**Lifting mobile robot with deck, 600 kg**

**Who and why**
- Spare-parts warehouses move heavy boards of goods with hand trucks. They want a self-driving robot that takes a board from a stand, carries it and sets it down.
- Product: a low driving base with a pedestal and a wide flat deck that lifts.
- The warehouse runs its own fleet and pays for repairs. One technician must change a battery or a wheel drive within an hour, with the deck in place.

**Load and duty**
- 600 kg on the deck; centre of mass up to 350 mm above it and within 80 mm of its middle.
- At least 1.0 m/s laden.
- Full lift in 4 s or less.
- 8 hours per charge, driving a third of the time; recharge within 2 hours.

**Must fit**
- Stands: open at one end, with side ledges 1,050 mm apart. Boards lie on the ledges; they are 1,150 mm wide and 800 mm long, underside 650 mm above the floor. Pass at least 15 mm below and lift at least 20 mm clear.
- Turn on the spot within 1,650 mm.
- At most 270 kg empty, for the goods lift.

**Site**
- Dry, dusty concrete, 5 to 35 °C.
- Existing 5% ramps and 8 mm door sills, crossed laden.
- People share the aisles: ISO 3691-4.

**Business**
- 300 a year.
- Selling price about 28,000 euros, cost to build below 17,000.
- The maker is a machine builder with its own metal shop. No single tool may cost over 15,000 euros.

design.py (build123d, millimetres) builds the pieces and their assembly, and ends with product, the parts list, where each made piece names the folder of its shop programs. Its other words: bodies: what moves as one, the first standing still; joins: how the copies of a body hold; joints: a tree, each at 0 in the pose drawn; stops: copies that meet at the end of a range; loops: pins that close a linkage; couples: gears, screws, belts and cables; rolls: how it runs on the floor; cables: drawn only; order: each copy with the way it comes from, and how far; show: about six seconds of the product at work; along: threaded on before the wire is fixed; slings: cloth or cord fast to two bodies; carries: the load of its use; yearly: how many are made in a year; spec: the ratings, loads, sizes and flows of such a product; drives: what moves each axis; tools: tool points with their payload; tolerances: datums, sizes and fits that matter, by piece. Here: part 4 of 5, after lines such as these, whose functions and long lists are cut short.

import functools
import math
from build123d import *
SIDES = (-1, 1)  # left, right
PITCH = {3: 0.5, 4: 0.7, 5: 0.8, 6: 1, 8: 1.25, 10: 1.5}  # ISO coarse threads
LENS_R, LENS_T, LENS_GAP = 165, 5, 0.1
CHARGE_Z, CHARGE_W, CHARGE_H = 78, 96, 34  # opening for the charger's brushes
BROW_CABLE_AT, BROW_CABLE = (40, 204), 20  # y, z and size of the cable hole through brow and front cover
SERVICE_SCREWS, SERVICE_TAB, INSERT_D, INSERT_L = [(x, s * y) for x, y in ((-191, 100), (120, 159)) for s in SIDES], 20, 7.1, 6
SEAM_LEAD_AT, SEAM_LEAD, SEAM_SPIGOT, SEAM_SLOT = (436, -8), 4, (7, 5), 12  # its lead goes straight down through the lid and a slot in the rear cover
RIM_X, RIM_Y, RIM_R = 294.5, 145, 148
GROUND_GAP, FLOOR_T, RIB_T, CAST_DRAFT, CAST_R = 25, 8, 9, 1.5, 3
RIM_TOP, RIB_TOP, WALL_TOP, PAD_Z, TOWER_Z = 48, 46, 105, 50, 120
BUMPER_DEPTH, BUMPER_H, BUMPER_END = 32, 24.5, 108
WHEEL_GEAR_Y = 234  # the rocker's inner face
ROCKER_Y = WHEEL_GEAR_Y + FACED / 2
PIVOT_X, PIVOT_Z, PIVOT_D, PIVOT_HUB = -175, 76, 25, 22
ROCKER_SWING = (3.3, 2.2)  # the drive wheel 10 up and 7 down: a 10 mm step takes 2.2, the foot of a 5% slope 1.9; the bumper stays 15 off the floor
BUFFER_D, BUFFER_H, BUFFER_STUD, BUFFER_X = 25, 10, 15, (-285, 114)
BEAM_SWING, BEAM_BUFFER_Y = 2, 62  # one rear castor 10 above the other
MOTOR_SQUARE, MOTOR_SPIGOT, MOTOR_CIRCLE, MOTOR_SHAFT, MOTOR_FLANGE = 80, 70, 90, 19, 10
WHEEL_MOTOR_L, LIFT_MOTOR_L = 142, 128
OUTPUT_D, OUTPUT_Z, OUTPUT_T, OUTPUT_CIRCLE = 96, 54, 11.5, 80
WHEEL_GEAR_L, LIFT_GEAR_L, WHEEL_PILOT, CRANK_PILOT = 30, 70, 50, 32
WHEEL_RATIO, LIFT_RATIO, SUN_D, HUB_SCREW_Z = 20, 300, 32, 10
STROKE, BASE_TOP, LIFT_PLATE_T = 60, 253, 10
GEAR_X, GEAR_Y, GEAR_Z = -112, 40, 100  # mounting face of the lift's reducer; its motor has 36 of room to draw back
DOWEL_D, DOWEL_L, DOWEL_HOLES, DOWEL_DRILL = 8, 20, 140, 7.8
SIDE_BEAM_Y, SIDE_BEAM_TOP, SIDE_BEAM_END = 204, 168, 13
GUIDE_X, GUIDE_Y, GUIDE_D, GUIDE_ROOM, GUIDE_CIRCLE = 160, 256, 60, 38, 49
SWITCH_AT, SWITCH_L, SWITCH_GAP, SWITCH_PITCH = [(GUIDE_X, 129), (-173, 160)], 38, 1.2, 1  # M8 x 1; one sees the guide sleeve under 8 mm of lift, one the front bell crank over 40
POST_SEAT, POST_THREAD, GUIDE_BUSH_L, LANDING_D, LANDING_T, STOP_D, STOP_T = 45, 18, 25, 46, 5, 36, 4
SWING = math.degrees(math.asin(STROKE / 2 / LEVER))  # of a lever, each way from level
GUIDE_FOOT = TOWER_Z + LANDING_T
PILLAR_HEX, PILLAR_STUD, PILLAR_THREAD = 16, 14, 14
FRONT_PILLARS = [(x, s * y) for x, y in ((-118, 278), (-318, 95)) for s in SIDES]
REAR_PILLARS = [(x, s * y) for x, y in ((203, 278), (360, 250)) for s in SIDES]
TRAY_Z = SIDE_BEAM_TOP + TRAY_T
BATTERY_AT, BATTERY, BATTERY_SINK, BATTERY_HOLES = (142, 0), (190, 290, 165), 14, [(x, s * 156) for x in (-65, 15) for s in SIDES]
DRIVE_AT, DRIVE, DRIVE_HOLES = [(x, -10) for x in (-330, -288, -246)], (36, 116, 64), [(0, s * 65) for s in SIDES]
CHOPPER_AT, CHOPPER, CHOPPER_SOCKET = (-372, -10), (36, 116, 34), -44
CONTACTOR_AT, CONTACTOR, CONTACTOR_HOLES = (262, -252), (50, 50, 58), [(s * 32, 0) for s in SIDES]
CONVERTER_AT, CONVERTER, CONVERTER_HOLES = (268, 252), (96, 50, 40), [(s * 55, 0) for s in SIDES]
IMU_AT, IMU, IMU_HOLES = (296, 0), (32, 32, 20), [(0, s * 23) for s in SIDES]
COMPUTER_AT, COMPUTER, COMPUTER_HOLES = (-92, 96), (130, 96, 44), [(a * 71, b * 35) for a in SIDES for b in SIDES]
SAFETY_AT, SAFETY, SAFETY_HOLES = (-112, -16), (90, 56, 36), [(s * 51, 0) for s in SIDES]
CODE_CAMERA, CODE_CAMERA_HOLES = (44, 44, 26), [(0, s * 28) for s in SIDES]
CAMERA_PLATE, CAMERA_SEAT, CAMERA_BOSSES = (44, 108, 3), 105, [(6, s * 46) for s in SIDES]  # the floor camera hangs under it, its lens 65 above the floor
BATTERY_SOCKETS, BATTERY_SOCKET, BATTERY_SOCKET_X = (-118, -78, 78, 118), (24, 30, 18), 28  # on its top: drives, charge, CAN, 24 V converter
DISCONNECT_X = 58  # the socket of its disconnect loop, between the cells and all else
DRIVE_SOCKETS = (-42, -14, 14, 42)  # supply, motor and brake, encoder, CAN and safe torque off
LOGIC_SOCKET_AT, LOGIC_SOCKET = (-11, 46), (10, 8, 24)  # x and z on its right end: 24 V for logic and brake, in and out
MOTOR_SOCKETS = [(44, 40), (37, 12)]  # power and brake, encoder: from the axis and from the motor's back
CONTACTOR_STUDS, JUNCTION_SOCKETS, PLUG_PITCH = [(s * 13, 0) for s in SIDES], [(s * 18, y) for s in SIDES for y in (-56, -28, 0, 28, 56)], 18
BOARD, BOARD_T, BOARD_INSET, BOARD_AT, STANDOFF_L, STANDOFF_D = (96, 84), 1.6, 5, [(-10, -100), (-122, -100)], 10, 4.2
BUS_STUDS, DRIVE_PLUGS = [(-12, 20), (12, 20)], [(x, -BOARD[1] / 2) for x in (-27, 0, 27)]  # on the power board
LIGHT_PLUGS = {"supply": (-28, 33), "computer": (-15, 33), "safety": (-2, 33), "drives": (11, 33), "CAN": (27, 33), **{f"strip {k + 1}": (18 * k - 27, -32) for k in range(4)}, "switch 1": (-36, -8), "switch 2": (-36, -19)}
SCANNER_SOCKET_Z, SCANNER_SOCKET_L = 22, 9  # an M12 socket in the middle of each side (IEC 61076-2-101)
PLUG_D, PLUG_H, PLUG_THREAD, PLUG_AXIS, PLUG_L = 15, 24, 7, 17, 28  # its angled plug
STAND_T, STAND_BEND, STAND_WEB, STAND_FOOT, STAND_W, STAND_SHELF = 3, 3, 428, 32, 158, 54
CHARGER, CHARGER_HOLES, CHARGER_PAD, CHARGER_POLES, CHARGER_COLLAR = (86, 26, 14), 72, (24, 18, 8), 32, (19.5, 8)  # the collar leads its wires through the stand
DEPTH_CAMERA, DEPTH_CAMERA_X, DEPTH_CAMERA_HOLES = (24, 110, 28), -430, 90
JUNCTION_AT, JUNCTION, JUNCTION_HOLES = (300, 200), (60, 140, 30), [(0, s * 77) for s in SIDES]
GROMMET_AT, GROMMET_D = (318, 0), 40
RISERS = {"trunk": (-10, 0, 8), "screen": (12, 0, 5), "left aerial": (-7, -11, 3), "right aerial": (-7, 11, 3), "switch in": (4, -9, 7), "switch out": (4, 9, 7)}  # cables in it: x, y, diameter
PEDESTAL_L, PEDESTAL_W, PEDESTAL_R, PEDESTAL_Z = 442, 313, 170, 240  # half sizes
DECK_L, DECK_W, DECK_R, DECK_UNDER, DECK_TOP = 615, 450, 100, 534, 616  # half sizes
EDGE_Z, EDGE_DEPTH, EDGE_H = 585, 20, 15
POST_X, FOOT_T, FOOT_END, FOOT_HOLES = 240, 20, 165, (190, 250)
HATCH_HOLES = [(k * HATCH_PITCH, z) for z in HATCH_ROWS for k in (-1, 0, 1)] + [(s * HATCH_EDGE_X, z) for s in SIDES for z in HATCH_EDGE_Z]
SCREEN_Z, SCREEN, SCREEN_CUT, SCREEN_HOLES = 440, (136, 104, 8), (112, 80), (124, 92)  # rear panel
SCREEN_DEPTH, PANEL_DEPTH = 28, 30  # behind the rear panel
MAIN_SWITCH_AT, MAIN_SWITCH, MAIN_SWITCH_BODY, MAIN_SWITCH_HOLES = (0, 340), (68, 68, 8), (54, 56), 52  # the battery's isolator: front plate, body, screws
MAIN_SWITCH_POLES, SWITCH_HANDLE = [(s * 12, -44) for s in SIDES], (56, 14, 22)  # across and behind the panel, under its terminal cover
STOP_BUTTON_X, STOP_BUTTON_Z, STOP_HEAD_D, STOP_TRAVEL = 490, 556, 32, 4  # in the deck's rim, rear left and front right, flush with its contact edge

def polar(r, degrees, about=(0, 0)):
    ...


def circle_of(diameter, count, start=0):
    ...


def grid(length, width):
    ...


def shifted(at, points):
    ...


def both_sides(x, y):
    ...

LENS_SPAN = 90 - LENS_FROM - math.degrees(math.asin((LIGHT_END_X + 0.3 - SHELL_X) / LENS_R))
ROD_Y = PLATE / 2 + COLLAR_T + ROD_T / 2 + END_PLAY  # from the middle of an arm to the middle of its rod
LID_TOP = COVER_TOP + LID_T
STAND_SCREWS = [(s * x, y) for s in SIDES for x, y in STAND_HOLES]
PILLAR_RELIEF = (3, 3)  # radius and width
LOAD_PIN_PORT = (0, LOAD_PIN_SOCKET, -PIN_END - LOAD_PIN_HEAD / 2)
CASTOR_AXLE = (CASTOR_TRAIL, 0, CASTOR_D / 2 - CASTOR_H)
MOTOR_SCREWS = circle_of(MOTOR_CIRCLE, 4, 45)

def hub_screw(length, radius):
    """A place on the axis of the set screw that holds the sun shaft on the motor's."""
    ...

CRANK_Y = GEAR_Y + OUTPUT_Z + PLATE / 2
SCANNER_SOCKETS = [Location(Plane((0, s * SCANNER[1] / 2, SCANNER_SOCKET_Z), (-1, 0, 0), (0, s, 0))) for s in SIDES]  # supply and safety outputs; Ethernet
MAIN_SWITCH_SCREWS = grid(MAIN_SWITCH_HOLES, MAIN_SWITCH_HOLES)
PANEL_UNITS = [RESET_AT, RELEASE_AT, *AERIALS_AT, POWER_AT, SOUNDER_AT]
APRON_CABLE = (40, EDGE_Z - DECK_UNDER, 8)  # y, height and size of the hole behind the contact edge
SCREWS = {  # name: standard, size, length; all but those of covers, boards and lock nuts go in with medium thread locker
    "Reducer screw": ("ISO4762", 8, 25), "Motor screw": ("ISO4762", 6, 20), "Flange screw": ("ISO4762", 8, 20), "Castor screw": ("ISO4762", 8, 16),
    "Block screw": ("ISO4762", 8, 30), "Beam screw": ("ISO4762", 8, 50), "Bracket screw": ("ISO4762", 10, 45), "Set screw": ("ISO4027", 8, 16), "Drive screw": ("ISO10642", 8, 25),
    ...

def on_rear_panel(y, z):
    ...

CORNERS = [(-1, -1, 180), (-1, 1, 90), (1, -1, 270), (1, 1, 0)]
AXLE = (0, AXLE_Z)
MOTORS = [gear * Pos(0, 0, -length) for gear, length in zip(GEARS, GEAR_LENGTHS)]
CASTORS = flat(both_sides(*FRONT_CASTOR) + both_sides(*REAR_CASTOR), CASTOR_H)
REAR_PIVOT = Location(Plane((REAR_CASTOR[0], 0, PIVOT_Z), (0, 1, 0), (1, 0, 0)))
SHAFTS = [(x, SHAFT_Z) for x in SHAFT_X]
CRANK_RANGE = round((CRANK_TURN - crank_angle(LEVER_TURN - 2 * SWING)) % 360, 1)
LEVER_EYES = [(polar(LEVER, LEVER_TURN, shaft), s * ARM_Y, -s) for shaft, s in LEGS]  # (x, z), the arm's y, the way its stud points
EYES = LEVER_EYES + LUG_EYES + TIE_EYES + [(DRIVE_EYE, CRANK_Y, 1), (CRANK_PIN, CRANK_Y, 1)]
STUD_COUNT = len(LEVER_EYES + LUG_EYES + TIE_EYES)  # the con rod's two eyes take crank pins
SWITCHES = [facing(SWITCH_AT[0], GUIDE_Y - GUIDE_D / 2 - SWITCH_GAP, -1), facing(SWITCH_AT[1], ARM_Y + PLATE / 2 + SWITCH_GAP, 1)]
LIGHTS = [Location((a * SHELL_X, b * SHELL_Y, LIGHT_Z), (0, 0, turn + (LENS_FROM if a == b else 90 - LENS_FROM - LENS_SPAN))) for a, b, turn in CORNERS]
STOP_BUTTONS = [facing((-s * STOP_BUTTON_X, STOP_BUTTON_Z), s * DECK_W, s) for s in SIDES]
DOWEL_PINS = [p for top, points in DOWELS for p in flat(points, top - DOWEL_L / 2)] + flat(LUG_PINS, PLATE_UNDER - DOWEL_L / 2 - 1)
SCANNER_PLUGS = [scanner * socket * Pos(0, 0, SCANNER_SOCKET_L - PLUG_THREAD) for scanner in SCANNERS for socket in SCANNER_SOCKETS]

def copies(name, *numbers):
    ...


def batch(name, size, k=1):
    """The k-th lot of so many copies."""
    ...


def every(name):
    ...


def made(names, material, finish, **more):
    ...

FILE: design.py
def bought(name, what, grams, finish, material="aluminium", **more):
    return {name: {"bought": what, "grams": grams, "finish": finish, "material": material, **more}}


def threads(m, points, start, end, male=False, pitch=None):
    return [{"male": male, "d": m, "pitch": pitch or PITCH[m], "from": [x, y, start], "to": [x, y, end]} for x, y in points]


def gearmotor(name, motor, reducer, length, grams):
    """A servo motor (case, rotor) and its reducer (housing, sun shaft, output flange)."""
    return {**bought(f"{name} motor", motor, grams[0], "black paint"), **bought(f"{name} motor rotor", motor, grams[1], "steel", "steel"),
            **bought(f"{name} reducer", reducer, grams[2], "blackened steel", "steel", threads=threads(6, MOTOR_SCREWS, -length, 13 - length)),
            **bought(f"{name} reducer input", reducer, grams[3], "steel", "steel", threads=[{"male": False, "d": 6, "pitch": 1, "from": list(hub_screw(length, SUN_D / 2).position), "to": list(hub_screw(length, MOTOR_SHAFT / 2).position)}]),
            **bought(f"{name} reducer output", reducer, grams[4], "steel", "steel", threads=threads(8, circle_of(OUTPUT_CIRCLE, 6, 30), OUTPUT_Z, OUTPUT_Z - OUTPUT_T))}


STEEL, STRONG_STEEL, SHEET, PIN_STEEL = "mild steel S235", "structural steel S355", "steel DC01", "steel C45"
WHITE, BLACK, ZINC = "#e4e3de paint", "#17181a paint", "zinc steel"
WHITE_ABS, BLACK_ABS, BLACK_RUBBER = "#e4e3de plastic", "#1b1c20 plastic", "black rubber"
CASTOR = "twin wheel swivel castor 75 mm, 300 kg, polyurethane treads, sealed ball bearings, plate 100 x 80 with holes 80 x 60"
STOP_BUTTON = "emergency stop switch M22, low red 32 mm mushroom, twist release, 2 NC 24 V"
MAIN_SWITCH_NAME = "battery main switch 48 V 150 A, red handle on yellow, takes a padlock when off, covered terminals"
BARREL = threads(22, [(0, 0)], 0, -13, True, 1.5)  # M22 x 1.5 of the panel units

PIECES = {
    **made("Chassis", "aluminium A356", "#2c2e31 paint", threads=threads(8, FRONT_PILLARS + REAR_PILLARS, PAD_Z, PAD_Z - 17)),  # the foundry delivers it heat-treated to T6
    **made("Pillar", "aluminium 6061-T6", "aluminium", threads=threads(8, [(0, 0)], -PILLAR_RELIEF[1], -PILLAR_STUD, True)),
    **made("Rocker, Rear beam, Castor pad, Rear pad", STRONG_STEEL, BLACK),
    **made("Pivot block, Gear bracket, Side beam, Bell crank, Drive arm, Crank, Lift link, Tie rod, Con rod, Lug", STRONG_STEEL, ZINC), **made("Guide sleeve, Stop disc", STEEL, ZINC),
    **made("Pivot pin, Stud, Crank pin, Guide post", PIN_STEEL, "steel"), **made("Lift shaft", "alloy steel 42CrMo4", "steel"),
    **made("Wheel hub", "cast iron", "blackened steel"), **made("Tyre", "TPU", "#24221e rubber"), **made("Wheel cap", "acetal (POM)", "#201f1c plastic"),
    **made("Landing pad, Stop pad", "rubber NBR", BLACK_RUBBER), **made("Lift plate", STEEL, BLACK), **made("Tray, Camera plate", SHEET, ZINC), **made("Tray ledge", STEEL, ZINC), **made("Scanner stand", SHEET, BLACK),
    **made("Power board, Light board", "FR4", "green plastic"),
    **made("Front cover, Rear cover, Brow", "ABS", WHITE_ABS),
    **made("Corner panel, Slot liner", "ABS", BLACK_ABS), **made("Window", "PC", "#101114 plastic"), **made("Light bar", "acrylic", "#f6f0ff plastic"),
    **made("Lid, Service lid", "aluminium 5052-H32", BLACK),
    **made("Foot, Post A, Post B, Hatch rail, Long beam, Cross beam, Outrigger", STEEL, WHITE),
    **made("Front skin, Rear skin, Hatch, Soffit, Apron", SHEET, WHITE),
    **made("Deck top", "aluminium 5052-H32", WHITE), **made("Deck mat", "rubber NBR", BLACK_RUBBER), **made("Side stop, Side pad", STEEL, BLACK), **made("Deck post", STEEL, BLACK),
    **gearmotor("Wheel", "servo motor 48 V 750 W 2.4 Nm at 3000 rpm, 3500 rpm at most, with 24 V 1.8 Nm holding brake and 17-bit safety encoder", "planetary wheel reducer 20:1, two stages, flange output on taper roller bearings", WHEEL_GEAR_L, (2900, 850, 3150, 140, 1900)),

    **gearmotor("Lift", "servo motor 48 V 600 W 1.9 Nm 3000 rpm with 24 V holding brake and absolute encoder", "planetary reducer size 110, 300:1, three stages, 300 Nm, flange output on taper roller bearings for 10 kN and 600 Nm of tilt", LIFT_GEAR_L, (2550, 720, 6400, 420, 1850)),
    **bought("Castor plate", CASTOR, 620, ZINC, "steel"),
    **bought("Castor fork", CASTOR, 650, ZINC, "steel"), **bought("Castor wheels", CASTOR, 900, "#8c2a1c rubber", "steel"),
    **bought("Buffer", "polyurethane stop buffer 25 x 10, 90 Shore A, with M6 x 15 stud", 14, BLACK_RUBBER, "rubber", threads=threads(6, [(0, 0)], 0, -BUFFER_STUD, True)),
    **bought("Flanged bush", "flanged composite bush 25 x 28 x 16.5, flange 35", 19, "bronze", "bronze"),
    **bought("Rod bush", "wrapped composite bush 20 x 23 x 15", 11.4, "bronze", "bronze"), **bought("Guide bush", "wrapped composite bush 25 x 28 x 25", 23, "bronze", "bronze"),
    **bought("Load pin", "load pin 25 mm, 10 kN, hardened stainless steel, with 24 V CAN amplifier", 280, "steel", "stainless steel"),
    **bought("Shim", "shim ring DIN 988 20 x 28 x 1.5, or as picked", 3.5, "steel", "steel"), **bought("Inner shim", "shim ring 20 x 28 x 1, steel, DIN 988", 2.3, "steel", "steel"),
    **bought("Circlip", "shaft circlip DIN 471 20 x 1.2, groove 19 x 1.3", 1.3, "blackened steel", "spring steel", flexible=True),
    **bought("End switch", "inductive proximity switch M8 x 1, 24 V PNP, 2 mm", 18, "steel", "stainless steel", threads=threads(8, [(0, 0)], 0, SWITCH_L - 8, True, SWITCH_PITCH)),
    **bought("Battery", "lithium iron phosphate battery 48 V 31.5 Ah, 15 cells, with 100 A main breaker, disconnect loop, 40 A charge fuse, 7.5 A auxiliary fuse, protection board, thermistors, wake input and CAN", 16000, "#2d4f86 paint", "steel"),
    **bought("Servo drive", "servo drive 48 V 20 A, 60 A peak, with 24 V logic supply, CAN, brake output and safe torque off", 420, "#3a3d42 paint"),
    **bought("Brake chopper", "brake chopper for a 48 V bus, on at 57 V, with 2 ohm resistor for pulses of 2 kJ", 340, "aluminium"),
    **bought("Cable duct", "self-adhesive wiring duct 24 x 34 with retaining lips, 120 long", 34, "#8a8d90 plastic", "PVC"),
    **bought("Contactor", "DC contactor 48 V 100 A with 24 V coil and precharge", 400, BLACK_ABS, "plastic"),
    **bought("Converter", "DC-DC converter 48 V to 24 V 200 W with input fuse", 330, "aluminium"),
    **bought("Inertial unit", "six-axis inertial sensor 24 V with CAN", 55, "#b8321f paint"),
    **bought("Computer", "fanless industrial computer 24 V 25 W with Wi-Fi, Ethernet and CAN", 850, "#50555c paint"),
    **bought("Safety controller", "two-channel safety controller 24 V 5 W with speed monitor for two axes and brake relay", 240, "#e3b818 plastic", "plastic"),
    **bought("Junction box", "passive distribution box 24 V, ten M12 ports and a trunk plug", 220, "#50555c plastic", "plastic"),
    **bought("Code camera", "code reading camera 5 V 3 W, USB, with ring light", 110, BLACK),
    **bought("Laser scanner", "safety laser scanner 24 V 4 W, 270 degrees", 670, BLACK_ABS, "plastic",
             threads=[{"male": True, "d": 12, "pitch": 1, "from": list((socket * Pos(0, 0, SCANNER_SOCKET_L)).position), "to": list(socket.position)} for socket in SCANNER_SOCKETS]),
    **bought("Scanner plug", "angled cable plug M12 with coupling nut", 18, BLACK_ABS, "plastic", threads=threads(12, [(0, 0)], 0, PLUG_THREAD, pitch=1)),
    **bought("Depth camera", "depth camera 5 V 2 W, USB", 110, BLACK, threads=threads(4, both_sides(0, DEPTH_CAMERA_HOLES / 2), 0, 8)),
    **bought("Charge block", "charging contact block 60 V 30 A, two poles", 45, BLACK_ABS, "nylon"), **bought("Charge contact", "charging contact block 60 V 30 A, two poles", 12, "copper", "copper"),
    **bought("LED strip", "RGB LED strip 24 V 3 W, self-adhesive", 8, "white plastic", "plastic"),
    **bought("Bumper", "safety contact edge 32 x 25, EPDM, bent to order", 950, BLACK_RUBBER, "rubber EPDM"),
    **bought("Deck edge", "safety contact edge 20 x 15, EPDM, self-adhesive", 480, BLACK_RUBBER, "rubber EPDM"),
    **bought("Seam edge", "safety contact edge 12 x 8, EPDM, self-adhesive, lead out of its base", 260, BLACK_RUBBER, "rubber EPDM"),
    **bought("Bellows", "folding bellows of coated fabric, 14 shut and 100 open, self-adhesive end folds, made to order", 260, BLACK_RUBBER, "fabric"),
    **bought("Brow tape", "double-sided acrylic foam tape 30 x 1, 170 long", 4, "#8a8d90 rubber", "foam"),
    **bought("Grommet", "push-in split grommet for six cables, with strain relief, 40 mm hole, 2 mm panel", 10, BLACK_RUBBER, "rubber", flexible=True),
    **bought("Screen", "touch screen 4.3 inch 24 V 4 W", 330, BLACK_ABS, "plastic", threads=threads(4, grid(*SCREEN_HOLES), 0, 7)),
    **bought("Stop button", STOP_BUTTON, 45, "#e3b818 plastic", "plastic", threads=BARREL), **bought("Stop button head", STOP_BUTTON, 15, "#c0281e plastic", "plastic"),
    **bought("Main switch", MAIN_SWITCH_NAME, 230, "#e3b818 plastic", "plastic", threads=threads(4, MAIN_SWITCH_SCREWS, 0, 7)), **bought("Main switch handle", MAIN_SWITCH_NAME, 30, "#c0281e plastic", "plastic"),
    **bought("Aerial", "Wi-Fi puck aerial, M22 stud", 45, BLACK_ABS, "plastic", threads=BARREL),
    **bought("Power button", "power push button switch 22 mm 24 V", 35, "steel", "stainless steel", threads=BARREL),
    **bought("Reset button", "reset push button switch 22 mm 24 V, blue", 35, "#2a5db0 plastic", "plastic", threads=BARREL),
    **bought("Brake release", "key switch 22 mm 24 V 3 A, run and freewheel", 60, "steel", "stainless steel", threads=BARREL),
    **bought("Sounder", "panel sounder 22 mm 24 V 1 W", 25, BLACK_ABS, "plastic", threads=BARREL),
    **bought("Panel nut", "panel nut M22 x 1.5", 6, "brass", "brass", threads=threads(22, [(0, 0)], 0, 4, pitch=1.5)),
    "Standoff": {"bought": f"STANDOFF M3x{STANDOFF_L}"}, "Lid insert": {"bought": f"STANDOFF M4x{INSERT_L}"},
    "Switch nut": {"bought": f"ISO4035 M8x{SWITCH_PITCH}"}, "Lock nut": {"bought": "ISO7040 M5"}, "Castor nut": {"bought": "ISO4032 M8"}, "Dowel": {"bought": f"ISO2338 {DOWEL_D}x{DOWEL_L}"},
    **{name: {"bought": f"{standard} M{m}x{length}", "finish": "blackened steel"} for name, (standard, m, length) in SCREWS.items() if standard != "ISO4027"},
    **bought("Set screw", "cone point set screw ISO 4027 M8 x 16", 4.3, "blackened steel", "steel", threads=threads(8, [(0, 0)], 0, 3 - SCREWS["Set screw"][2], True)),
}

SIDE_NAMES, CORNER_NAMES = ("left", "right"), ("front left", "front right", "rear left", "rear right")
SHAFT_NAMES = ("front shaft", "rear shaft")


def pins(*numbers):
    return copies("Stud", *numbers) + copies("Shim", *numbers) + copies("Circlip", *numbers)


def crank_pin(k):
    return [f"Crank pin-{k}", f"Inner shim-{k}", f"Shim-{STUD_COUNT + k}", f"Circlip-{STUD_COUNT + k}"]


def castor_mount(k):
    return [f"Castor plate-{k}", *(batch("Castor screw", 4, k) if k < 3 else batch("Castor bolt", 4, k - 2) + batch("Castor nut", 4, k - 2))]


FRAME = [*batch("Foot", 4), *batch("Post A", 2), *batch("Post B", 2), *batch("Hatch rail", 4), *batch("Long beam", 2), *batch("Cross beam", 5), *batch("Outrigger", 4), "Front skin-1", "Rear skin-1", "Soffit-1", *batch("Apron", 2)]
LUG_DOWELS = batch("Dowel", len(DOWEL_PINS))[-4:]
CHASSIS_DOWELS = batch("Dowel", len(DOWEL_PINS) - 4)
PANEL_COPIES = ["Reset button-1", "Brake release-1", *batch("Aerial", 2), "Power button-1", "Sounder-1"]
BODIES = {"chassis": ["Chassis-1"]}
for k, side in enumerate(SIDE_NAMES, 1):
    BODIES[f"{side} rocker"] = [f"Rocker-{k}", f"Pivot pin-{k}", f"Castor pad-{k}", *castor_mount(k), f"Wheel reducer-{k}", f"Wheel motor-{k}", *batch("Drive screw", 6, k), *batch("Motor screw", 4, k)]
    BODIES[f"{side} wheel"] = [f"Wheel reducer output-{k}", f"Wheel hub-{k}", f"Tyre-{k}", f"Wheel cap-{k}", *batch("Flange screw", 6, k)]
    BODIES[f"{side} rotor"] = [f"Wheel motor rotor-{k}", f"Wheel reducer input-{k}", f"Hub screw-{k}"]
    BODIES[f"{side} tie rod"] = [f"Tie rod-{k}", *copies("Rod bush", 8 + k, 10 + k)]
    BODIES[f"{side} stop button"] = [f"Stop button head-{k}"]
for k, corner in enumerate(CORNER_NAMES, 1):
    BODIES[f"{corner} fork"], BODIES[f"{corner} castor"] = [f"Castor fork-{k}"], [f"Castor wheels-{k}"]
    BODIES[f"{corner} link"] = [f"Lift link-{k}", *copies("Rod bush", k, 4 + k)]
BODIES |= {
    "rear beam": ["Rear beam-1", "Load pin-1", "Pin screw-1", *batch("Rear pad", 2), *castor_mount(3), *castor_mount(4)],
    "main switch": ["Main switch handle-1"],
    "lift rotor": ["Lift motor rotor-1", "Lift reducer input-1", "Hub screw-3"],
    "crank": ["Lift reducer output-1", "Crank-1", *crank_pin(2), *batch("Flange screw", 6, 3)],
    "con rod": ["Con rod-1", *copies("Rod bush", 13, 14)],
    "front shaft": ["Lift shaft-1", *batch("Bell crank", 2), "Drive arm-1", *pins(1, 2, 9, 10), *crank_pin(1), *copies("Set screw", 1, 2, 5)],
    "rear shaft": ["Lift shaft-2", *batch("Bell crank", 2, 2), *pins(3, 4, 11, 12), *copies("Set screw", 3, 4)],
    "carrier": ["Lift plate-1", "Junction box-1", *batch("Lug", 4), *LUG_DOWELS, *pins(5, 6, 7, 8), *batch("Guide sleeve", 2), *batch("Guide bush", 4), *FRAME, *batch("Hatch", 2), *batch("Deck edge", 2), "Deck top-1", "Deck mat-1",
                "Side pad-1", "Side stop-1", "Deck post-1", "Screen-1", "Main switch-1", *PANEL_COPIES, *batch("Stop button", 2), *batch("Panel nut", 8),
                *[copy for name in ("Lug screw", "Guide screw", "Carrier screw", "Hatch screw", "Screen screw", "Switch screw", "Deck screw", "Load stop screw", "Junction screw") for copy in every(name)]],
}


def joined(how, firsts, seconds):
    return [[a, b, how] for a, b in zip(firsts, seconds)]


STUD_SEATS = [*batch("Bell crank", 4), *batch("Lug", 4), *batch("Bell crank", 4)]
BUSH_SEATS = 2 * batch("Lift link", 4) + 2 * batch("Tie rod", 2) + 2 * ["Con rod-1"]
POSTS = ["Post B-2", "Post A-1", "Post B-1", "Post A-2"]  # front right, front left, rear left, rear right
JOINS = [
    *joined("press", batch("Flanged bush", 10), batch("Pivot block", 6) + 2 * batch("Side beam", 2)), *joined("press", batch("Pivot pin", 2), batch("Rocker", 2)),
    *joined("press", batch("Stud", STUD_COUNT), STUD_SEATS), *joined("press", batch("Crank pin", 2), ["Drive arm-1", "Crank-1"]), *joined("press", batch("Rod bush", 14), BUSH_SEATS),
    *joined("press", batch("Guide post", 2), 2 * ["Chassis-1"]), *joined("press", batch("Guide bush", 4), 2 * batch("Guide sleeve", 2)), *joined("glue", batch("Landing pad", 2), 2 * ["Chassis-1"]),
    *joined("overmould", batch("Tyre", 2), batch("Wheel hub", 2)), *joined("snap", batch("Wheel cap", 2), batch("Wheel hub", 2)), *joined("press", batch("Standoff", 8), 8 * ["Tray-1"]),
    *joined("press", batch("Lid insert", 4), 4 * ["Lid-1"]), ["Grommet-1", "Lid-1", "snap"], *[[dowel, "Chassis-1", "press"] for dowel in CHASSIS_DOWELS], *joined("press", LUG_DOWELS, batch("Lug", 4)), *joined("glue", batch("Stop pad", 2), batch("Stop disc", 2)),
    *joined("press", batch("Charge contact", 2), 2 * ["Charge block-1"]),  # the block is sold with its contacts moulded in
    # Covers: gap-filling methacrylate adhesive behind the corner fields and along the slot's liner, polyurethane adhesive for the lenses, foam tape under the contact edges, contact adhesive under pads and mat
    *joined("glue", batch("Corner panel", 4), 2 * ["Front cover-1"] + 2 * ["Rear cover-1"]), *joined("glue", batch("Light bar", 4), 2 * ["Brow-1"] + 2 * ["Rear cover-1"]),
    *joined("glue", batch("LED strip", 4), batch("Light bar", 4)), ["Window-1", "Brow-1", "glue"], *joined("glue", 2 * batch("Brow tape", 2), 2 * ["Brow-1"] + 2 * ["Front cover-1"]),
    ["Slot liner-1", "Rear cover-1", "glue"], ["Seam edge-1", "Lid-1", "glue"], *joined("glue", batch("Bumper", 2), 2 * ["Chassis-1"]), *joined("glue", batch("Deck edge", 2), batch("Apron", 2)), ["Deck mat-1", "Deck top-1", "glue"],
    ["Bellows-1", "Lid-1", "glue"], ["Bellows-1", "Lift plate-1", "glue"], *joined("glue", batch("Cable duct", 2), 2 * ["Chassis-1"]),
    # MAG fillet welds, 6 mm on top of the castors' pads and 3 mm on the frame; TIG stitches on the sheet
    *joined("weld", batch("Castor pad", 2) + batch("Rear pad", 2), [*batch("Rocker", 2), "Rear beam-1", "Rear beam-1"]),
    *joined("weld", POSTS, copies("Foot", 2, 1, 3, 4)), *joined("weld", POSTS, copies("Long beam", 2, 1, 1, 2)),
    *joined("weld", 2 * batch("Hatch rail", 4), ["Foot-1", POSTS[1], "Foot-2", POSTS[0], "Foot-3", POSTS[2], "Foot-4", POSTS[3]]),
    *joined("weld", 2 * batch("Cross beam", 5), 5 * ["Long beam-1"] + 5 * ["Long beam-2"]), *joined("weld", batch("Outrigger", 4), copies("Long beam", 1, 1, 2, 2)),
    *joined("weld", POSTS, 2 * ["Front skin-1"] + 2 * ["Rear skin-1"]), *joined("weld", ["Front skin-1", "Rear skin-1", *batch("Apron", 2)], 4 * ["Soffit-1"]),
    *joined("weld", 2 * batch("Apron", 2), copies("Long beam", 1, 1, 2, 2)), *joined("weld", batch("Outrigger", 4), 2 * batch("Apron", 2)), ["Apron-1", "Apron-2", "weld"],
]

ALONG, ACROSS, UP = [1, 0, 0], [0, 1, 0], [0, 0, 1]


def spot(point, y):
    return [point[0], y, point[1]]


def hinge(moves, on, at, axis, **more):
    return {"name": moves, "type": "hinge", "on": on, "moves": moves, "at": list(at), "axis": axis, **more}


def rod_eye(k):
    eye, y, way = EYES[k - 1]
    return spot(eye, y + way * ROD_Y)


JOINTS, STOPS, LOOPS, COUPLES, DRIVES = [], [], [], [], []
for k, (side, s) in enumerate(zip(SIDE_NAMES, SIDES), 1):
    rocker, wheel, rotor = f"{side} rocker", f"{side} wheel", f"{side} rotor"
    JOINTS += [hinge(rocker, "chassis", spot((PIVOT_X, PIVOT_Z), s * ROCKER_Y), ACROSS, range=[-ROCKER_SWING[0], ROCKER_SWING[1]], holds_by="load"),
               hinge(wheel, rocker, spot(AXLE, s * (WHEEL_GEAR_Y + OUTPUT_Z)), ACROSS), hinge(rotor, rocker, spot(AXLE, s * (WHEEL_GEAR_Y - WHEEL_GEAR_L)), ACROSS)]
    STOPS += [{"joint": rocker, "at": way * swing, "between": [f"Rocker-{k}", buffer]} for way, swing, buffer in zip(SIDES, ROCKER_SWING, batch("Buffer", 2, k))]
    COUPLES += [{"follows": rotor, "drive": wheel, "ratio": WHEEL_RATIO, "between": [f"Wheel reducer input-{k}", f"Wheel reducer output-{k}"], "unit": True}]
    DRIVES += [{"joint": wheel, "by": [f"Wheel motor-{k}", f"Wheel motor rotor-{k}"], "rated": 43, "peak": 100, "speed": 955, "brake": True}]  # 1.5 m/s empty, at 3,180 rpm; 1.2 m/s loaded
JOINTS += [hinge("rear beam", "chassis", REAR_PIVOT.position, ALONG, range=[-BEAM_SWING, BEAM_SWING], holds_by="load")]
STOPS += [{"joint": "rear beam", "at": -s * BEAM_SWING, "between": ["Rear beam-1", buffer]} for s, buffer in zip(SIDES, batch("Buffer", 2, 3))]
for corner, mount, castor in zip(CORNER_NAMES, ("left rocker", "right rocker", "rear beam", "rear beam"), CASTORS):
    JOINTS += [hinge(f"{corner} fork", mount, castor.position, UP), hinge(f"{corner} castor", f"{corner} fork", (castor * Pos(CASTOR_AXLE)).position, ACROSS)]

JOINTS += [hinge("crank", "chassis", spot((GEAR_X, GEAR_Z), CRANK_Y), ACROSS, range=[0, CRANK_RANGE]), hinge("lift rotor", "chassis", spot((GEAR_X, GEAR_Z), GEAR_Y - LIFT_GEAR_L), ACROSS),
           hinge("con rod", "crank", rod_eye(14), ACROSS), *[hinge(name, "chassis", spot(shaft, 0), ACROSS) for name, shaft in zip(SHAFT_NAMES, SHAFTS)],
           *[hinge(f"{side} tie rod", "front shaft", rod_eye(9 + k), ACROSS) for k, side in enumerate(SIDE_NAMES)],
           *[hinge(f"{corner} link", SHAFT_NAMES[k // 2], rod_eye(1 + k), ACROSS) for k, corner in enumerate(CORNER_NAMES)],
           {"name": "lift", "type": "slide", "on": "chassis", "moves": "carrier", "at": [GUIDE_X, -GUIDE_Y, GUIDE_FOOT + GUIDE_BUSH_L], "axis": UP, "range": [0, STROKE]},
           hinge("main switch", "carrier", on_rear_panel(*MAIN_SWITCH_AT).position, ALONG, range=[0, 90]),
           *[{"name": f"{side} stop button", "type": "slide", "on": "carrier", "moves": f"{side} stop button", "at": list(button.position), "axis": [0, s, 0], "range": [-STOP_TRAVEL, 0]} for side, s, button in zip(SIDE_NAMES, SIDES, STOP_BUTTONS)]]
STOPS += [{"joint": "lift", "at": 0, "between": ["Guide sleeve-1", "Landing pad-1"]}, {"joint": "lift", "at": STROKE, "between": ["Guide sleeve-1", "Stop pad-1"]}]
LOOPS += [{"between": ["con rod", "front shaft"], "at": rod_eye(13), "axis": ACROSS},
          *[{"between": [f"{side} tie rod", "rear shaft"], "at": rod_eye(11 + k), "axis": ACROSS} for k, side in enumerate(SIDE_NAMES)],
          *[{"between": [f"{corner} link", "carrier"], "at": rod_eye(5 + k), "axis": ACROSS} for k, corner in enumerate(CORNER_NAMES)]]
COUPLES += [{"follows": "lift rotor", "drive": "crank", "ratio": LIFT_RATIO, "between": ["Lift reducer input-1", "Lift reducer output-1"], "unit": True}]
DRIVES += [{"joint": "crank", "by": ["Lift motor-1", "Lift motor rotor-1"], "rated": 300, "peak": 480, "speed": 60, "brake": True}]  # the reducer's ratings; the stroke takes 3 s


def put(names, way=None, travel=250):
    step = {"put": [names] if isinstance(names, str) else names}
    return step | {"from": way, "travel": travel} if way else step


def put_by(names, *path):
    return {"put": [names] if isinstance(names, str) else names, "path": list(path)}


def group(name, *steps):
    return {"group": name, "steps": list(steps)}


def across(way):
    return [0, way, 0]


DOWN, BACK = [0, 0, -1], [-1, 0, 0]


def fit_castor(k):
    castor = put([f"Castor plate-{k}", f"Castor fork-{k}", f"Castor wheels-{k}"], DOWN)
    if k < 3:
        return [castor, put(batch("Castor screw", 4, k), DOWN)]
    return [castor, put(batch("Castor nut", 2, 2 * k - 5), BACK), put(batch("Castor nut", 2, 2 * k - 4), ALONG), put(batch("Castor bolt", 4, k - 2), UP)]


def reducer(name, k):
    return [f"{name} reducer-{k}", f"{name} reducer input-{k}", f"{name} reducer output-{k}"]


def fit_motor(name, k, lot, way):
    """From the side opposite the output, which points toward way."""
    return [put([f"{name} motor-{k}", f"{name} motor rotor-{k}"], across(-way)), put(batch("Motor screw", 4, lot), across(-way)), put(f"Hub screw-{lot}", UP)]


def bushed_block(k, inward):
    return group(f"block {k}", put(f"Pivot block-{k}"), put(f"Flanged bush-{k}", inward))


def bogie(k, s):
    return [bushed_block(2 * k - 1, across(-1)), bushed_block(2 * k, across(1)),
            group(f"bogie {k}", put(f"Rocker-{k}"), put(f"Castor pad-{k}", DOWN), put(f"Pivot pin-{k}", across(s)), *fit_castor(k), put(f"@block {2 * k - 1}", across(1)), put(f"@block {2 * k}", across(-1))),
            put(f"@bogie {k}", UP), put(batch("Block screw", 4, k), UP)]


def wheel_drive(k, s):
    """In through the wheel arch of the finished base, as it is changed in service."""
    return [group(f"drive {k}", put(reducer("Wheel", k)), *fit_motor("Wheel", k, k, s)), put(f"@drive {k}", across(s), 300), put(batch("Drive screw", 6, k), across(s)),
            group(f"wheel {k}", put(f"Wheel hub-{k}"), {"put": [f"Tyre-{k}"], "in_place": "poured"}), put(f"@wheel {k}", across(s)), put(batch("Flange screw", 6, k), across(s)), put(f"Wheel cap-{k}", across(s))]


def retain(numbers, *path):
    return [put_by(copies(name, *numbers), *path) for name in ("Shim", "Circlip")]


def studded(part, *numbers):
    return group(part, put(part), *[put(f"Stud-{k}", across(EYES[k - 1][2])) for k in numbers])


def pinned(part, k):
    return group(part, put(part), put(f"Crank pin-{k}", across(-1)))


def bushed_rod(part, *numbers):
    return group(part, put(part), put(copies("Rod bush", *numbers), ACROSS))


def lift_leg(k):
    """A bell crank with its link and lug."""
    inward = across(LEVER_EYES[k - 1][2])
    outward = [-v for v in inward]
    return [studded(f"Bell crank-{k}", k, 8 + k), studded(f"Lug-{k}", 4 + k), bushed_rod(f"Lift link-{k}", k, 4 + k),
            group(f"leg {k}", put(f"@Bell crank-{k}"), put(f"@Lift link-{k}", inward), put(f"@Lug-{k}", outward), *retain((k, 4 + k), [250 * v for v in inward]), put(LUG_DOWELS[k - 1], UP))]


def lift_shaft(k, *middle):
    return group(f"shaft {k}", put(f"Lift shaft-{k}"), *middle, put(f"@leg {2 * k - 1}", across(-1)), put(f"@leg {2 * k}", ACROSS), put(batch("Set screw", 2, k), SET_SCREW_WAY, 60))


def guide(k):
    return group(f"guide {k}", put(f"Guide sleeve-{k}"), put(f"Guide bush-{2 + k}", DOWN), put(f"Guide bush-{k}", DOWN))


def fit_scanner(k):
    return [put(f"Scanner stand-{k}"), put(f"Laser scanner-{k}", UP), put(batch("Scanner screw", 4, k), UP), put_by(batch("Lock nut", 4, k), [0, 0, -12], [-100 * SIDES[k - 1], 0, 0])]


def plug_scanners():
    return [put_by(f"Scanner plug-{k}", [0, math.copysign(10, plug.position.Y), 0], [0, 0, 250]) for k, plug in enumerate(SCANNER_PLUGS, 1)]


def corner_way(k, way=1):
    return [way * CORNERS[k - 1][0], way * CORNERS[k - 1][1], 0]


def lights(*numbers):
    return [step for k in numbers for step in (put(f"Light bar-{k}", corner_way(k)), put_by(f"LED strip-{k}", [5 * v for v in corner_way(k, -1)], [0, 0, 250 if k < 3 else -250]))]


SET_SCREW_WAY = spot(polar(1, SWING), 0)
ORDER = [
    put("Chassis-1"), put(batch("Buffer", 6), UP), put(batch("Guide post", 2) + CHASSIS_DOWELS, UP), put(batch("Landing pad", 2), UP), *bogie(1, -1), *bogie(2, 1),
    bushed_block(5, ALONG), bushed_block(6, BACK),
    group("rear axle", put("Rear beam-1"), put(batch("Rear pad", 2), DOWN), *fit_castor(3), *fit_castor(4), put("@block 5", BACK), put("Load pin-1", BACK), put("Pin screw-1", UP), put("@block 6", ALONG)),
    put("@rear axle", UP), put(batch("Block screw", 4, 3), UP),
    pinned("Crank-1", 2), group("lift drive", put("Gear bracket-1"), put(reducer("Lift", 1), across(-1)), put(every("Reducer screw"), across(-1)), *fit_motor("Lift", 1, 3, 1),
                                put("@Crank-1", ACROSS), put(batch("Flange screw", 6, 3), ACROSS)),
    put("@lift drive", UP), put(every("Bracket screw"), UP),
    put([*batch("Servo drive", 3), "Brake chopper-1"], UP), put(["Contactor-1", "Converter-1", "Inertial unit-1", *batch("Cable duct", 2)], UP),
    group("floor camera", put("Camera plate-1"), put("Code camera-2", DOWN), put(every("Module screw")[-2:], DOWN)), put("@floor camera", UP), put(every("Unit screw")[len(BATTERY_HOLES):-len(STAND_SCREWS)], UP),
    *[step for k in range(1, 5) for step in lift_leg(k)], pinned("Drive arm-1", 1),
    lift_shaft(1, put("@Drive arm-1", ACROSS), put("Set screw-5", SET_SCREW_WAY, 60)), lift_shaft(2),
    group("left beam", put("Side beam-1"), put(copies("Flanged bush", 7, 9), ACROSS)),
    group("right beam", put("Side beam-2"), put(copies("Flanged bush", 8, 10), across(-1)), put(batch("End switch", 2), ACROSS), put(batch("Switch nut", 2), ACROSS)),
    group("lift frame", put("@left beam"), put("@shaft 1", ACROSS, 500), put("@shaft 2", ACROSS, 500), put("@right beam", ACROSS)), put("@lift frame", UP), put(every("Beam screw"), UP),
    bushed_rod("Con rod-1", 13, 14), *[put_by(part, [0, 24, 0], [15, 0, 0], [0, 0, 250]) for part in (batch("Inner shim", 2), "@Con rod-1")], *retain((13, 14), [0, 10, 0], [15, 0, 0], [0, 0, 250]),
    put(batch("Tray ledge", 2), UP), put(every("Ledge screw"), UP),
    *[step for k, s in enumerate(SIDES, 1) for step in (bushed_rod(f"Tie rod-{k}", 8 + k, 10 + k), put_by(f"@Tie rod-{k}", [0, 24 * s, 0], [0, 0, 250]), *retain((8 + k, 10 + k), [0, 10 * s, 0], [0, 0, 250]))],
    put("Battery-1", UP), put(batch("Unit screw", 4), UP),
    group("electronics", put("Tray-1"), put(batch("Standoff", 8), UP), put(["Computer-1", "Safety controller-1", "Code camera-1"], UP),
          put(every("Module screw")[:-2], UP), put(["Power board-1", "Light board-1"], UP), put(every("Board screw"), UP)),
    put("@electronics", UP), put(every("Tray screw"), UP),
    group("front scanner", *fit_scanner(1)),
    group("rear scanner", *fit_scanner(2), put(["Charge block-1", *batch("Charge contact", 2)], ALONG), put(every("Charger screw"), ALONG), put(copies("Lock nut", 9, 10), BACK)),
    put("@front scanner", UP), put("@rear scanner", UP), put(every("Unit screw")[-len(STAND_SCREWS):], UP), *plug_scanners(),
    put(batch("Pillar", 8), UP), put("Bumper-1", BACK, 450), put("Bumper-2", ALONG, 450),
    group("brow", put("Brow-1"), put("Depth camera-1", UP), put(every("Camera screw"), DOWN), put("Window-1", BACK), *lights(1, 2), put(batch("Brow tape", 2), ALONG)),
    group("front cover", put("Front cover-1"), *[put_by(f"Corner panel-{k}", [5 * v for v in corner_way(k, -1)], [0, 0, -250]) for k in (1, 2)], put("@brow", BACK)),
    group("rear cover", put("Rear cover-1"), *[put_by(f"Corner panel-{k}", [5 * v for v in corner_way(k, -1)], [0, 0, -250]) for k in (3, 4)], *lights(3, 4), put("Slot liner-1", BACK, 450)),
    put("@front cover", UP), put("@rear cover", ALONG, 500), *wheel_drive(1, -1), *wheel_drive(2, 1),
    group("lid", put("Lid-1"), put("Grommet-1", UP), put("Seam edge-1", UP), put(batch("Lid insert", 4), UP)), put("@lid", UP), put(every("Lid screw"), UP),
    put("Bellows-1", UP), guide(1), guide(2), group("platform", put("Lift plate-1"), put("@guide 1", DOWN), put("@guide 2", DOWN), put(every("Guide screw"), UP)),
    put("@platform", UP), put(every("Lug screw"), UP), put(batch("Stop pad", 2), UP), put(batch("Stop disc", 2), UP), put(every("Stop screw"), UP),
    put("Junction box-1", UP), put(every("Junction screw"), UP), put("Service lid-1", UP), put(every("Service screw"), UP),
    group("carrier", put("Long beam-1"), put(batch("Cross beam", 5), ACROSS, 700), put("Long beam-2", ACROSS), put(batch("Outrigger", 4), UP), put(POSTS, DOWN, 400),
          put(batch("Foot", 4), DOWN), put(batch("Hatch rail", 2), across(-1)), put(batch("Hatch rail", 2, 2), ACROSS), put("Soffit-1", DOWN, 400),
          put("Front skin-1", DOWN, 400), put("Rear skin-1", DOWN, 400), put("Apron-1", BACK, 700), put("Apron-2", ALONG, 700),
          put("Screen-1", ALONG), put_by(every("Screen screw"), [-40, 0, 0], [0, 0, -300]), put(PANEL_COPIES, ALONG), put_by(batch("Panel nut", 6), [-50, 0, 0], [0, 0, -300]),
          put(["Main switch-1", "Main switch handle-1"], ALONG), put_by(every("Switch screw"), [-70, 0, 0], [0, 0, -300]),
          *[step for k, s in enumerate(SIDES, 1) for step in (put([f"Stop button-{k}", f"Stop button head-{k}"], across(s)), put_by(f"Panel nut-{6 + k}", [0, -50 * s, 0], [0, 0, 250]))],
          put("Deck edge-1", BACK, 700), put("Deck edge-2", ALONG, 700)),
    put("@carrier", UP, 400), put_by(every("Carrier screw"), [0, 0, 60], [POST_X / 2, 0, 0], [0, 0, 400]),
    put("Hatch-1", across(-1)), put(batch("Hatch screw", len(HATCH_HOLES)), across(-1)), put("Hatch-2", ACROSS), put(batch("Hatch screw", len(HATCH_HOLES), 2), ACROSS),
    group("deck", put("Deck top-1"), put(["Side pad-1", "Side stop-1", "Deck post-1"], UP), put(every("Load stop screw"), DOWN)), put("@deck", UP), put(every("Deck screw"), UP), put("Deck mat-1", UP),
]


# ======================================================================== cables
def ports(at, z, offsets):
    return [(x, y, z) for x, y in shifted(at, offsets)]


def port(place, *point):
    return tuple((place * Pos(*point)).position)


BOARD_TOP = SIDE_BEAM_TOP + STANDOFF_L + BOARD_T
MAIN, CHARGING, BATTERY_BUS, AUXILIARY, DISCONNECT = [ports((BATTERY_AT[0] + x + BATTERY_SOCKET[0] / 2, y), PAD_Z - BATTERY_SINK + BATTERY[2] + BATTERY_SOCKET[2] / 2, both_sides(0, 7))
                                                      for x, y in [(BATTERY_SOCKET_X, y) for y in BATTERY_SOCKETS] + [(DISCONNECT_X, 0)]]
CHOPPER_PORT = (CHOPPER_AT[0], CHOPPER_AT[1] + CHOPPER_SOCKET - 11, PAD_Z + CHOPPER[2] + 4)
CONTACTOR_PORTS = ports(CONTACTOR_AT, PAD_Z + CONTACTOR[2] + 10, CONTACTOR_STUDS) + ports(CONTACTOR_AT, PAD_Z + CONTACTOR[2] - 18, [(CONTACTOR[0] / 2, -12)])
CONVERTER_PORTS = ports(CONVERTER_AT, PAD_Z + CONVERTER[2], [(s * (CONVERTER[0] / 2 - 4), 0) for s in SIDES])
BUS_PORTS, FUSED_PORTS = ports(BOARD_AT[0], BOARD_TOP + 2, BUS_STUDS), ports(BOARD_AT[0], BOARD_TOP + 4, shifted((0, 2), DRIVE_PLUGS))
LIGHT_PORTS = dict(zip(LIGHT_PLUGS, ports(BOARD_AT[1], BOARD_TOP + 1, LIGHT_PLUGS.values())))
DRIVE_PORTS = [ports(at, PAD_Z + DRIVE[2] + 8, [(0, y + s * 5) for y in DRIVE_SOCKETS for s in SIDES]) for at in DRIVE_AT]  # two ways in each socket
MOTOR_PORTS = [[tuple(Vector(port(motor, 0, y + 1, z - length)) - (11, 0, 0)) for y, z in MOTOR_SOCKETS] for motor, length in zip(MOTORS, (WHEEL_MOTOR_L, WHEEL_MOTOR_L, LIFT_MOTOR_L))]
BRAKE_PORTS = [tuple(Vector(power) + (22, 0, 0)) for power, encoder in MOTOR_PORTS[:2]]
COMPUTER_PORTS = ports(COMPUTER_AT, TRAY_Z + 18, [(k * PLUG_PITCH, -COMPUTER[1] / 2 - 4) for k in range(-2, 3)] + [(s * (COMPUTER[0] / 2 + 4), k * PLUG_PITCH) for s in SIDES for k in (-1, 0, 1)])
SAFETY_PORTS = ports(SAFETY_AT, TRAY_Z + SAFETY[2] - 10, [(13 * (k - 2.5), s * (SAFETY[1] / 2 - 4)) for s in SIDES for k in range(6)]) + ports(SAFETY_AT, TRAY_Z + 22, [(s * SAFETY[0] / 2, y) for y in (-8, 8) for s in SIDES])
SCANNER_PORTS = [sorted((port(plug, PLUG_L, 0, PLUG_AXIS) for plug in SCANNER_PLUGS[k:k + 2]), key=lambda p: p[1]) for k in (0, 2)]
IMU_PORTS = ports(IMU_AT, PAD_Z + IMU[2], [(-8, 0), (8, 8), (8, -8)])

LOGIC_PORTS = [[(x + LOGIC_SOCKET_AT[0], y + DRIVE[1] / 2 + LOGIC_SOCKET[1], PAD_Z + LOGIC_SOCKET_AT[1] + s * 6) for s in SIDES] for x, y in DRIVE_AT]
MAIN_SWITCH_PORTS = [port(on_rear_panel(*MAIN_SWITCH_AT), y, math.sqrt((MAIN_SWITCH_BODY[0] / 2) ** 2 - y**2), z) for y, z in MAIN_SWITCH_POLES]
CHARGE_PORTS = ports((STAND_WEB - CHARGER_COLLAR[1], 0), CHARGE_Z, both_sides(0, 4))
CAMERA_PORTS = [(-CODE_CAMERA[0] / 2, 12, TRAY_Z + 14), (CODE_CAMERA[0] / 2, 0, CAMERA_SEAT - 14), (DEPTH_CAMERA_X + DEPTH_CAMERA[0] / 2, BROW_CABLE_AT[0], BROW_CABLE_AT[1] - 4)]
STRIP_PORTS = [port(light, *polar(LENS_R - 3, LENS_SPAN / 2), 0) for light in LIGHTS]
BUMPER_PORTS = [(s * 118, s * (RIM_Y + RIM_R + 8), GROUND_GAP + BUMPER_H) for s in SIDES]
SWITCH_PORTS = [port(switch, 0, 0, SWITCH_L) for switch in SWITCHES]
JUNCTION_PORTS = ports(JUNCTION_AT, BASE_TOP + JUNCTION[2] + 10, [(0, 0), *JUNCTION_SOCKETS])
STOP_PORTS = [port(button, 0, 0, -PANEL_DEPTH) for button in STOP_BUTTONS]
PANEL_PORTS = [(PEDESTAL_L - PANEL_DEPTH, y, z) for y, z in PANEL_UNITS]
SCREEN_PORTS = ports((PEDESTAL_L - SCREEN_DEPTH, 0), SCREEN_Z, both_sides(0, 14))
EDGE_PORTS = [(s * DECK_L, s * APRON_CABLE[0], EDGE_Z) for s in SIDES]
ON_PLATE, ON_SOFFIT = BASE_TOP + 3, DECK_UNDER + 5
SEAM_PORT = (*SEAM_LEAD_AT, LID_TOP - SEAM_SPIGOT[1])
LEFT, BEND = across(-1), 3.6  # a cable's bend radius, in diameters
JET, RED, ORANGE, YELLOW, GREEN, BLUE, VIOLET, GREY = (f"{colour} plastic" for colour in ("#141414", "#b8231c", "#e2711d", "#e3b818", "#2f8f46", "#2a5db0", "#6a3d9a", "#808487"))


def leave(socket, way, length):
    return [socket, Vector(socket) + Vector(way) * length]


def enter(socket, way, length):
    return leave(socket, way, length)[::-1]


def riser(name, *heights):
    """Up through the lid's grommet."""
    return [(*shifted(GROMMET_AT, [RISERS[name][:2]])[0], z) for z in heights]


def laid(body, d, corners):
    """A run on one body: straight between its corners, which are rounded."""
    points = [Vector(corner) for corner in corners]
    ways = [(b - a).normalized() for a, b in zip(points, points[1:])]
    run = [(points[0], ways[0])]
    for corner, before, after in zip(points[1:], ways, ways[1:]):
        back = BEND * d * math.tan(math.radians(before.get_angle(after)) / 2)
        run += [(corner - before * back, before), (corner + after * back, after)]
    return [[body, list(point), list(way)] for point, way in run + [(points[-1], ways[-1])]]


def cable(d, finish, *corners, body="chassis", then=None, ends_on=None):
    """then: a moving body and the corners on it; the cable hangs free between the two runs. ends_on: the body that holds it beyond its last bend."""
    through = laid(body, d, corners) + (laid(then[0], d, then[1:]) if then else [])
    return {"d": d, "finish": finish, "through": through[:-2] + [[ends_on or on, point, way] for on, point, way in through[-2:]]}


# The runs keep 6 clear of all that the lift sweeps, pass its rear levers in the two ducts, and but for the battery's own leads keep out of its way up.
# They are tied to adhesive mounts every 100, which are not drawn
CABLES = [
    # 48 V: the main switch, in two standing loops that take the stroke; battery, contactor, power board, the three drives, the brake chopper; the charging contacts; the converter
    cable(7, RED, *leave(DISCONNECT[0], ALONG, 32), (280, -40, 178), *riser("switch in", 180, 400), then=("carrier", *enter(MAIN_SWITCH_PORTS[0], UP, 36))),
    cable(7, RED, *leave(DISCONNECT[1], ALONG, 32), (279, 19, 196), *riser("switch out", 213, 400), then=("carrier", *enter(MAIN_SWITCH_PORTS[1], UP, 36))),
    cable(7, RED, *leave(MAIN[0], ALONG, 102), (341, -187, 203), *enter(CONTACTOR_PORTS[1], UP, 14)),
    cable(7, RED, *leave(CONTACTOR_PORTS[0], UP, 27), (307, -252, 155), (325, -194, 142), (289, -182, 107), (215, -172, 65), (106, -173, 65), (93, -186, 114), (27, -138, 202), *enter(BUS_PORTS[0], UP, 29)),
    cable(7, JET, *leave(MAIN[1], ALONG, 28), (207, -59, 225), *enter(BUS_PORTS[1], UP, 37)),
    cable(7, JET, *leave(FUSED_PORTS[0], LEFT, 31), (-191, -144, 189), *enter(DRIVE_PORTS[0][0], UP, 20)),
    cable(7, JET, *leave(FUSED_PORTS[1], LEFT, 31), (-158, -145, 212), *enter(DRIVE_PORTS[1][0], UP, 18)),
    cable(7, JET, *leave(FUSED_PORTS[2], LEFT, 30), (-135, -150, 221), *enter(DRIVE_PORTS[2][0], UP, 42)),
    cable(7, JET, *leave(DRIVE_PORTS[0][1], UP, 31), (-334, -105, 145), *enter(CHOPPER_PORT, LEFT, 20)),
    cable(5, RED, *leave(CHARGING[0], ALONG, 64), (330, -66, 152), (386, -62, 103), (390, -57, 86), *enter(CHARGE_PORTS[0], BACK, 16)),
    cable(5, JET, *leave(CHARGING[1], ALONG, 76), (320, -55, 125), (373, -61, 106), (393, -53, 70), *enter(CHARGE_PORTS[1], BACK, 22)),
    cable(5, JET, *leave(AUXILIARY[1], ALONG, 140), *enter(CONVERTER_PORTS[1], UP, 10)),
    # Motors with their brakes, then their encoders: left, right, lift. Those of the wheels lie untied, and their last bend gives the 10 mm that a rocker takes
    cable(8, ORANGE, *leave(DRIVE_PORTS[0][2], UP, 21), (-215, -37, 194), (-177, -56, 162), (-82, -89, 144), *enter(MOTOR_PORTS[0][0], BACK, 48), ends_on="left rocker"),
    cable(8, ORANGE, *leave(DRIVE_PORTS[1][2], UP, 20), (-208, 35, 187), (-174, 62, 160), (-83, 82, 161), *enter(MOTOR_PORTS[1][0], BACK, 25), ends_on="right rocker"),
    cable(8, ORANGE, *leave(DRIVE_PORTS[2][2], UP, 39), (-210, -66, 188), *enter(MOTOR_PORTS[2][0], BACK, 31)),
    cable(5, GREEN, *leave(DRIVE_PORTS[0][4], UP, 17), (-209, -30, 181), (-174, -40, 163), (-51, -70, 132), *enter(MOTOR_PORTS[0][1], BACK, 32), ends_on="left rocker"),
    cable(5, GREEN, *leave(DRIVE_PORTS[1][4], UP, 13), (-213, 53, 183), (-176, 73, 164), (-91, 86, 156), *enter(MOTOR_PORTS[1][1], BACK, 36), ends_on="right rocker"),
    cable(5, GREEN, *leave(DRIVE_PORTS[2][4], UP, 18), (-259, -50, 144), (-217, -109, 108), *enter(MOTOR_PORTS[2][1], BACK, 6)),
    # The wheels' encoders on to the speed monitor, and the brake release to their motors
    cable(4, GREEN, *leave(DRIVE_PORTS[0][5], UP, 61), *enter(SAFETY_PORTS[6], UP, 19)),
    cable(4, GREEN, *leave(DRIVE_PORTS[1][5], UP, 31), (-155, 13, 217), *enter(SAFETY_PORTS[7], UP, 11)),
    cable(3, GREY, *leave(SAFETY_PORTS[5], UP, 12), (-52, -40, 226), (15, -53, 164), *enter(BRAKE_PORTS[0], ALONG, 14), ends_on="left rocker"),
    cable(3, GREY, *leave(SAFETY_PORTS[11], UP, 12), (-63, 13, 213), (15, 55, 164), *enter(BRAKE_PORTS[1], ALONG, 14), ends_on="right rocker"),
    # 24 V: converter, light board, computer, safety controller; the drives' logic and brakes
    cable(5, JET, *leave(CONVERTER_PORTS[0], UP, 25), (316, 215, 95), (315, 185, 75), (179, 179, 72), (45, 162, 181), (-15, 46, 219), *enter(LIGHT_PORTS["supply"], UP, 36)),
    cable(4, JET, *leave(LIGHT_PORTS["computer"], UP, 16), (-127, -16, 225), *enter(COMPUTER_PORTS[0], LEFT, 9)),
    cable(4, JET, *leave(LIGHT_PORTS["safety"], UP, 25), *enter(SAFETY_PORTS[0], UP, 21)),
    cable(5, JET, *leave(LIGHT_PORTS["drives"], UP, 44), (-191, 23, 219), (-263, 70, 171), (-266, 84, 135), *enter(LOGIC_PORTS[2][1], ACROSS, 20)),
    cable(5, JET, *leave(LOGIC_PORTS[2][0], ACROSS, 19), *enter(LOGIC_PORTS[1][0], ACROSS, 19)),
    cable(5, JET, *leave(LOGIC_PORTS[1][1], ACROSS, 19), *enter(LOGIC_PORTS[0][1], ACROSS, 19)),
    # CAN: light board, safety controller, computer, inertial unit, load pin, battery; with safe torque off to the drives
    cable(4, VIOLET, *leave(LIGHT_PORTS["CAN"], UP, 31), *enter(SAFETY_PORTS[2], UP, 16)),
    cable(4, VIOLET, *leave(SAFETY_PORTS[8], UP, 16), (-98, 13, 225), (-89, 25, 203), *enter(COMPUTER_PORTS[1], LEFT, 12)),
    cable(4, VIOLET, *leave(COMPUTER_PORTS[2], LEFT, 21), (-67, 30, 209), (2, 49, 165), (38, 171, 148), (94, 184, 72), (241, 184, 64), (246, 83, 116), *enter(IMU_PORTS[0], UP, 30)),
    cable(4, VIOLET, *leave(IMU_PORTS[2], UP, 45), (318, -36, 128), (330, -24, 150), *enter(port(REAR_PIVOT, *LOAD_PIN_PORT), UP, 40), ends_on="rear beam"),
    cable(4, VIOLET, *leave(IMU_PORTS[1], UP, 87), *enter(BATTERY_BUS[0], ALONG, 48)),
    cable(5, VIOLET, *leave(SAFETY_PORTS[14], BACK, 6), *enter(DRIVE_PORTS[2][7], UP, 62)),
    cable(5, VIOLET, *leave(DRIVE_PORTS[2][6], UP, 19), *enter(DRIVE_PORTS[1][6], UP, 19)),
    cable(5, VIOLET, *leave(DRIVE_PORTS[1][7], UP, 19), *enter(DRIVE_PORTS[0][7], UP, 19)),
    # Safety: the scanners, the bumpers, the seam's edge, the contactor's coil; the battery's wake line
    cable(5, YELLOW, *leave(SAFETY_PORTS[12], BACK, 41), (-264, -34, 192), (-341, -53, 144), *enter(SCANNER_PORTS[0][0], ALONG, 14)),
    cable(5, YELLOW, *leave(SAFETY_PORTS[3], UP, 22), (14, -158, 200), (89, -181, 138), (133, -179, 60), (232, -172, 56), (272, -133, 101), *enter(SCANNER_PORTS[1][0], BACK, 30)),
    cable(3, YELLOW, *leave(SAFETY_PORTS[1], UP, 16), (-207, -48, 203), (-155, -202, 110), (-156, -266, 138), *enter(BUMPER_PORTS[0], UP, 7)),
    cable(3, YELLOW, *leave(SAFETY_PORTS[9], UP, 12), (-26, 46, 208), (56, 161, 181), (148, 193, 115), *enter(BUMPER_PORTS[1], UP, 8)),
    cable(SEAM_LEAD, YELLOW, *leave(SAFETY_PORTS[15], ALONG, 24), (9, -54, 165), (38, -172, 125), (112, -156, 73), (257, -147, 74), (306, -87, 130), (332, -29, 202), *enter(SEAM_PORT, DOWN, 16)),
    cable(3, YELLOW, *leave(SAFETY_PORTS[4], UP, 22), (56, -173, 186), (174, -173, 80), (319, -191, 71), *enter(CONTACTOR_PORTS[2], ALONG, 10)),
    cable(3, GREY, *leave(SAFETY_PORTS[10], UP, 12), (205, 104, 227), *enter(BATTERY_BUS[1], ALONG, 27)),
    # Ethernet to the scanners, USB to the three cameras
    cable(5, BLUE, *leave(COMPUTER_PORTS[7], BACK, 57), (-280, 75, 170), *enter(SCANNER_PORTS[0][1], ALONG, 30)),
    cable(5, BLUE, *leave(COMPUTER_PORTS[10], ALONG, 23), (42, 180, 179), (155, 176, 57), (242, 170, 79), (286, 134, 76), *enter(SCANNER_PORTS[1][1], BACK, 56)),
    cable(4, BLUE, *leave(COMPUTER_PORTS[3], LEFT, 10), *enter(CAMERA_PORTS[0], BACK, 8)),
    cable(3, BLUE, *leave(COMPUTER_PORTS[4], LEFT, 14), (21, 43, 165), *enter(CAMERA_PORTS[1], ALONG, 14)),
    cable(4, BLUE, *leave(COMPUTER_PORTS[6], BACK, 4), *enter(CAMERA_PORTS[2], ALONG, 61)),
    # Light strips, and the lift's end switches
    cable(4, GREY, *leave(LIGHT_PORTS["strip 1"], UP, 15), (-343, 40, 203), (-357, 26, 205), *enter(STRIP_PORTS[0], corner_way(1, -1), 5)),
    cable(4, GREY, *leave(LIGHT_PORTS["strip 2"], UP, 15), (-352, 47, 209), *enter(STRIP_PORTS[1], corner_way(2, -1), 4)),
    cable(4, GREY, *leave(LIGHT_PORTS["strip 3"], UP, 19), (-92, -146, 202), (-75, -171, 160), (15, -177, 145), (115, -170, 77), (229, -170, 77), (335, -159, 137), *enter(STRIP_PORTS[2], corner_way(3, -1), 26)),
    cable(4, GREY, *leave(LIGHT_PORTS["strip 4"], UP, 20), (-31, 20, 205), (21, 51, 166), (46, 165, 120), (119, 170, 65), (239, 177, 81), (355, 201, 146), *enter(STRIP_PORTS[3], corner_way(4, -1), 23)),
    cable(4, GREY, *leave(LIGHT_PORTS["switch 1"], UP, 11), (-107, -40, 226), (54, 164, 210), *enter(SWITCH_PORTS[0], LEFT, 15)),
    cable(4, GREY, *leave(LIGHT_PORTS["switch 2"], UP, 24), (-189, 93, 196), (-158, 203, 109), (-168, 244, 137), *enter(SWITCH_PORTS[1], ACROSS, 17)),
    # Up to the carrier, each in a standing loop that takes the stroke: trunk, the screen's Ethernet, the aerials
    cable(8, GREY, *leave(SAFETY_PORTS[13], ALONG, 40), (29, -53, 161), (43, -167, 126), (223, -183, 55), (302, -117, 132), *riser("trunk", 204, 340), then=("carrier", *enter(JUNCTION_PORTS[0], UP, 40))),
    cable(5, BLUE, *leave(COMPUTER_PORTS[9], ALONG, 17), (45, 152, 179), (114, 160, 70), (280, 160, 88), *riser("screen", 202, 495), then=("carrier", (385, 70, 465), (385, 70, SCREEN_Z), *enter(SCREEN_PORTS[1], BACK, 29))),
    cable(3, JET, *leave(COMPUTER_PORTS[8], ALONG, 7), (35, 147, 199), (188, 176, 84), (294, 175, 105), (331, 22, 170), *riser("left aerial", 210, 385), then=("carrier", (380, -112, 355), *enter(PANEL_PORTS[2], BACK, 32))),
    cable(3, JET, *leave(COMPUTER_PORTS[5], BACK, 16), (-183, 83, 163), (9, 154, 150), (189, 182, 59), (291, 162, 89), *riser("right aerial", 225, 330), then=("carrier", (380, 112, 355), *enter(PANEL_PORTS[3], BACK, 32))),
    # In the carrier, from the junction box: stop buttons, reset, brake release, power button and sounder, screen, the deck's contact edges
    cable(4, YELLOW, *leave(JUNCTION_PORTS[2], UP, 50), (271, 130, 343), (271, 90, ON_PLATE), (271, -280, ON_PLATE), (271, -280, ON_SOFFIT), (STOP_BUTTON_X, -330, ON_SOFFIT), *enter(STOP_PORTS[0], ACROSS, 40), body="carrier"),
    cable(4, YELLOW, *leave(JUNCTION_PORTS[5], UP, 255), (-440, 266, 548), (-STOP_BUTTON_X, 330, ON_SOFFIT), *enter(STOP_PORTS[1], LEFT, 40), body="carrier"),
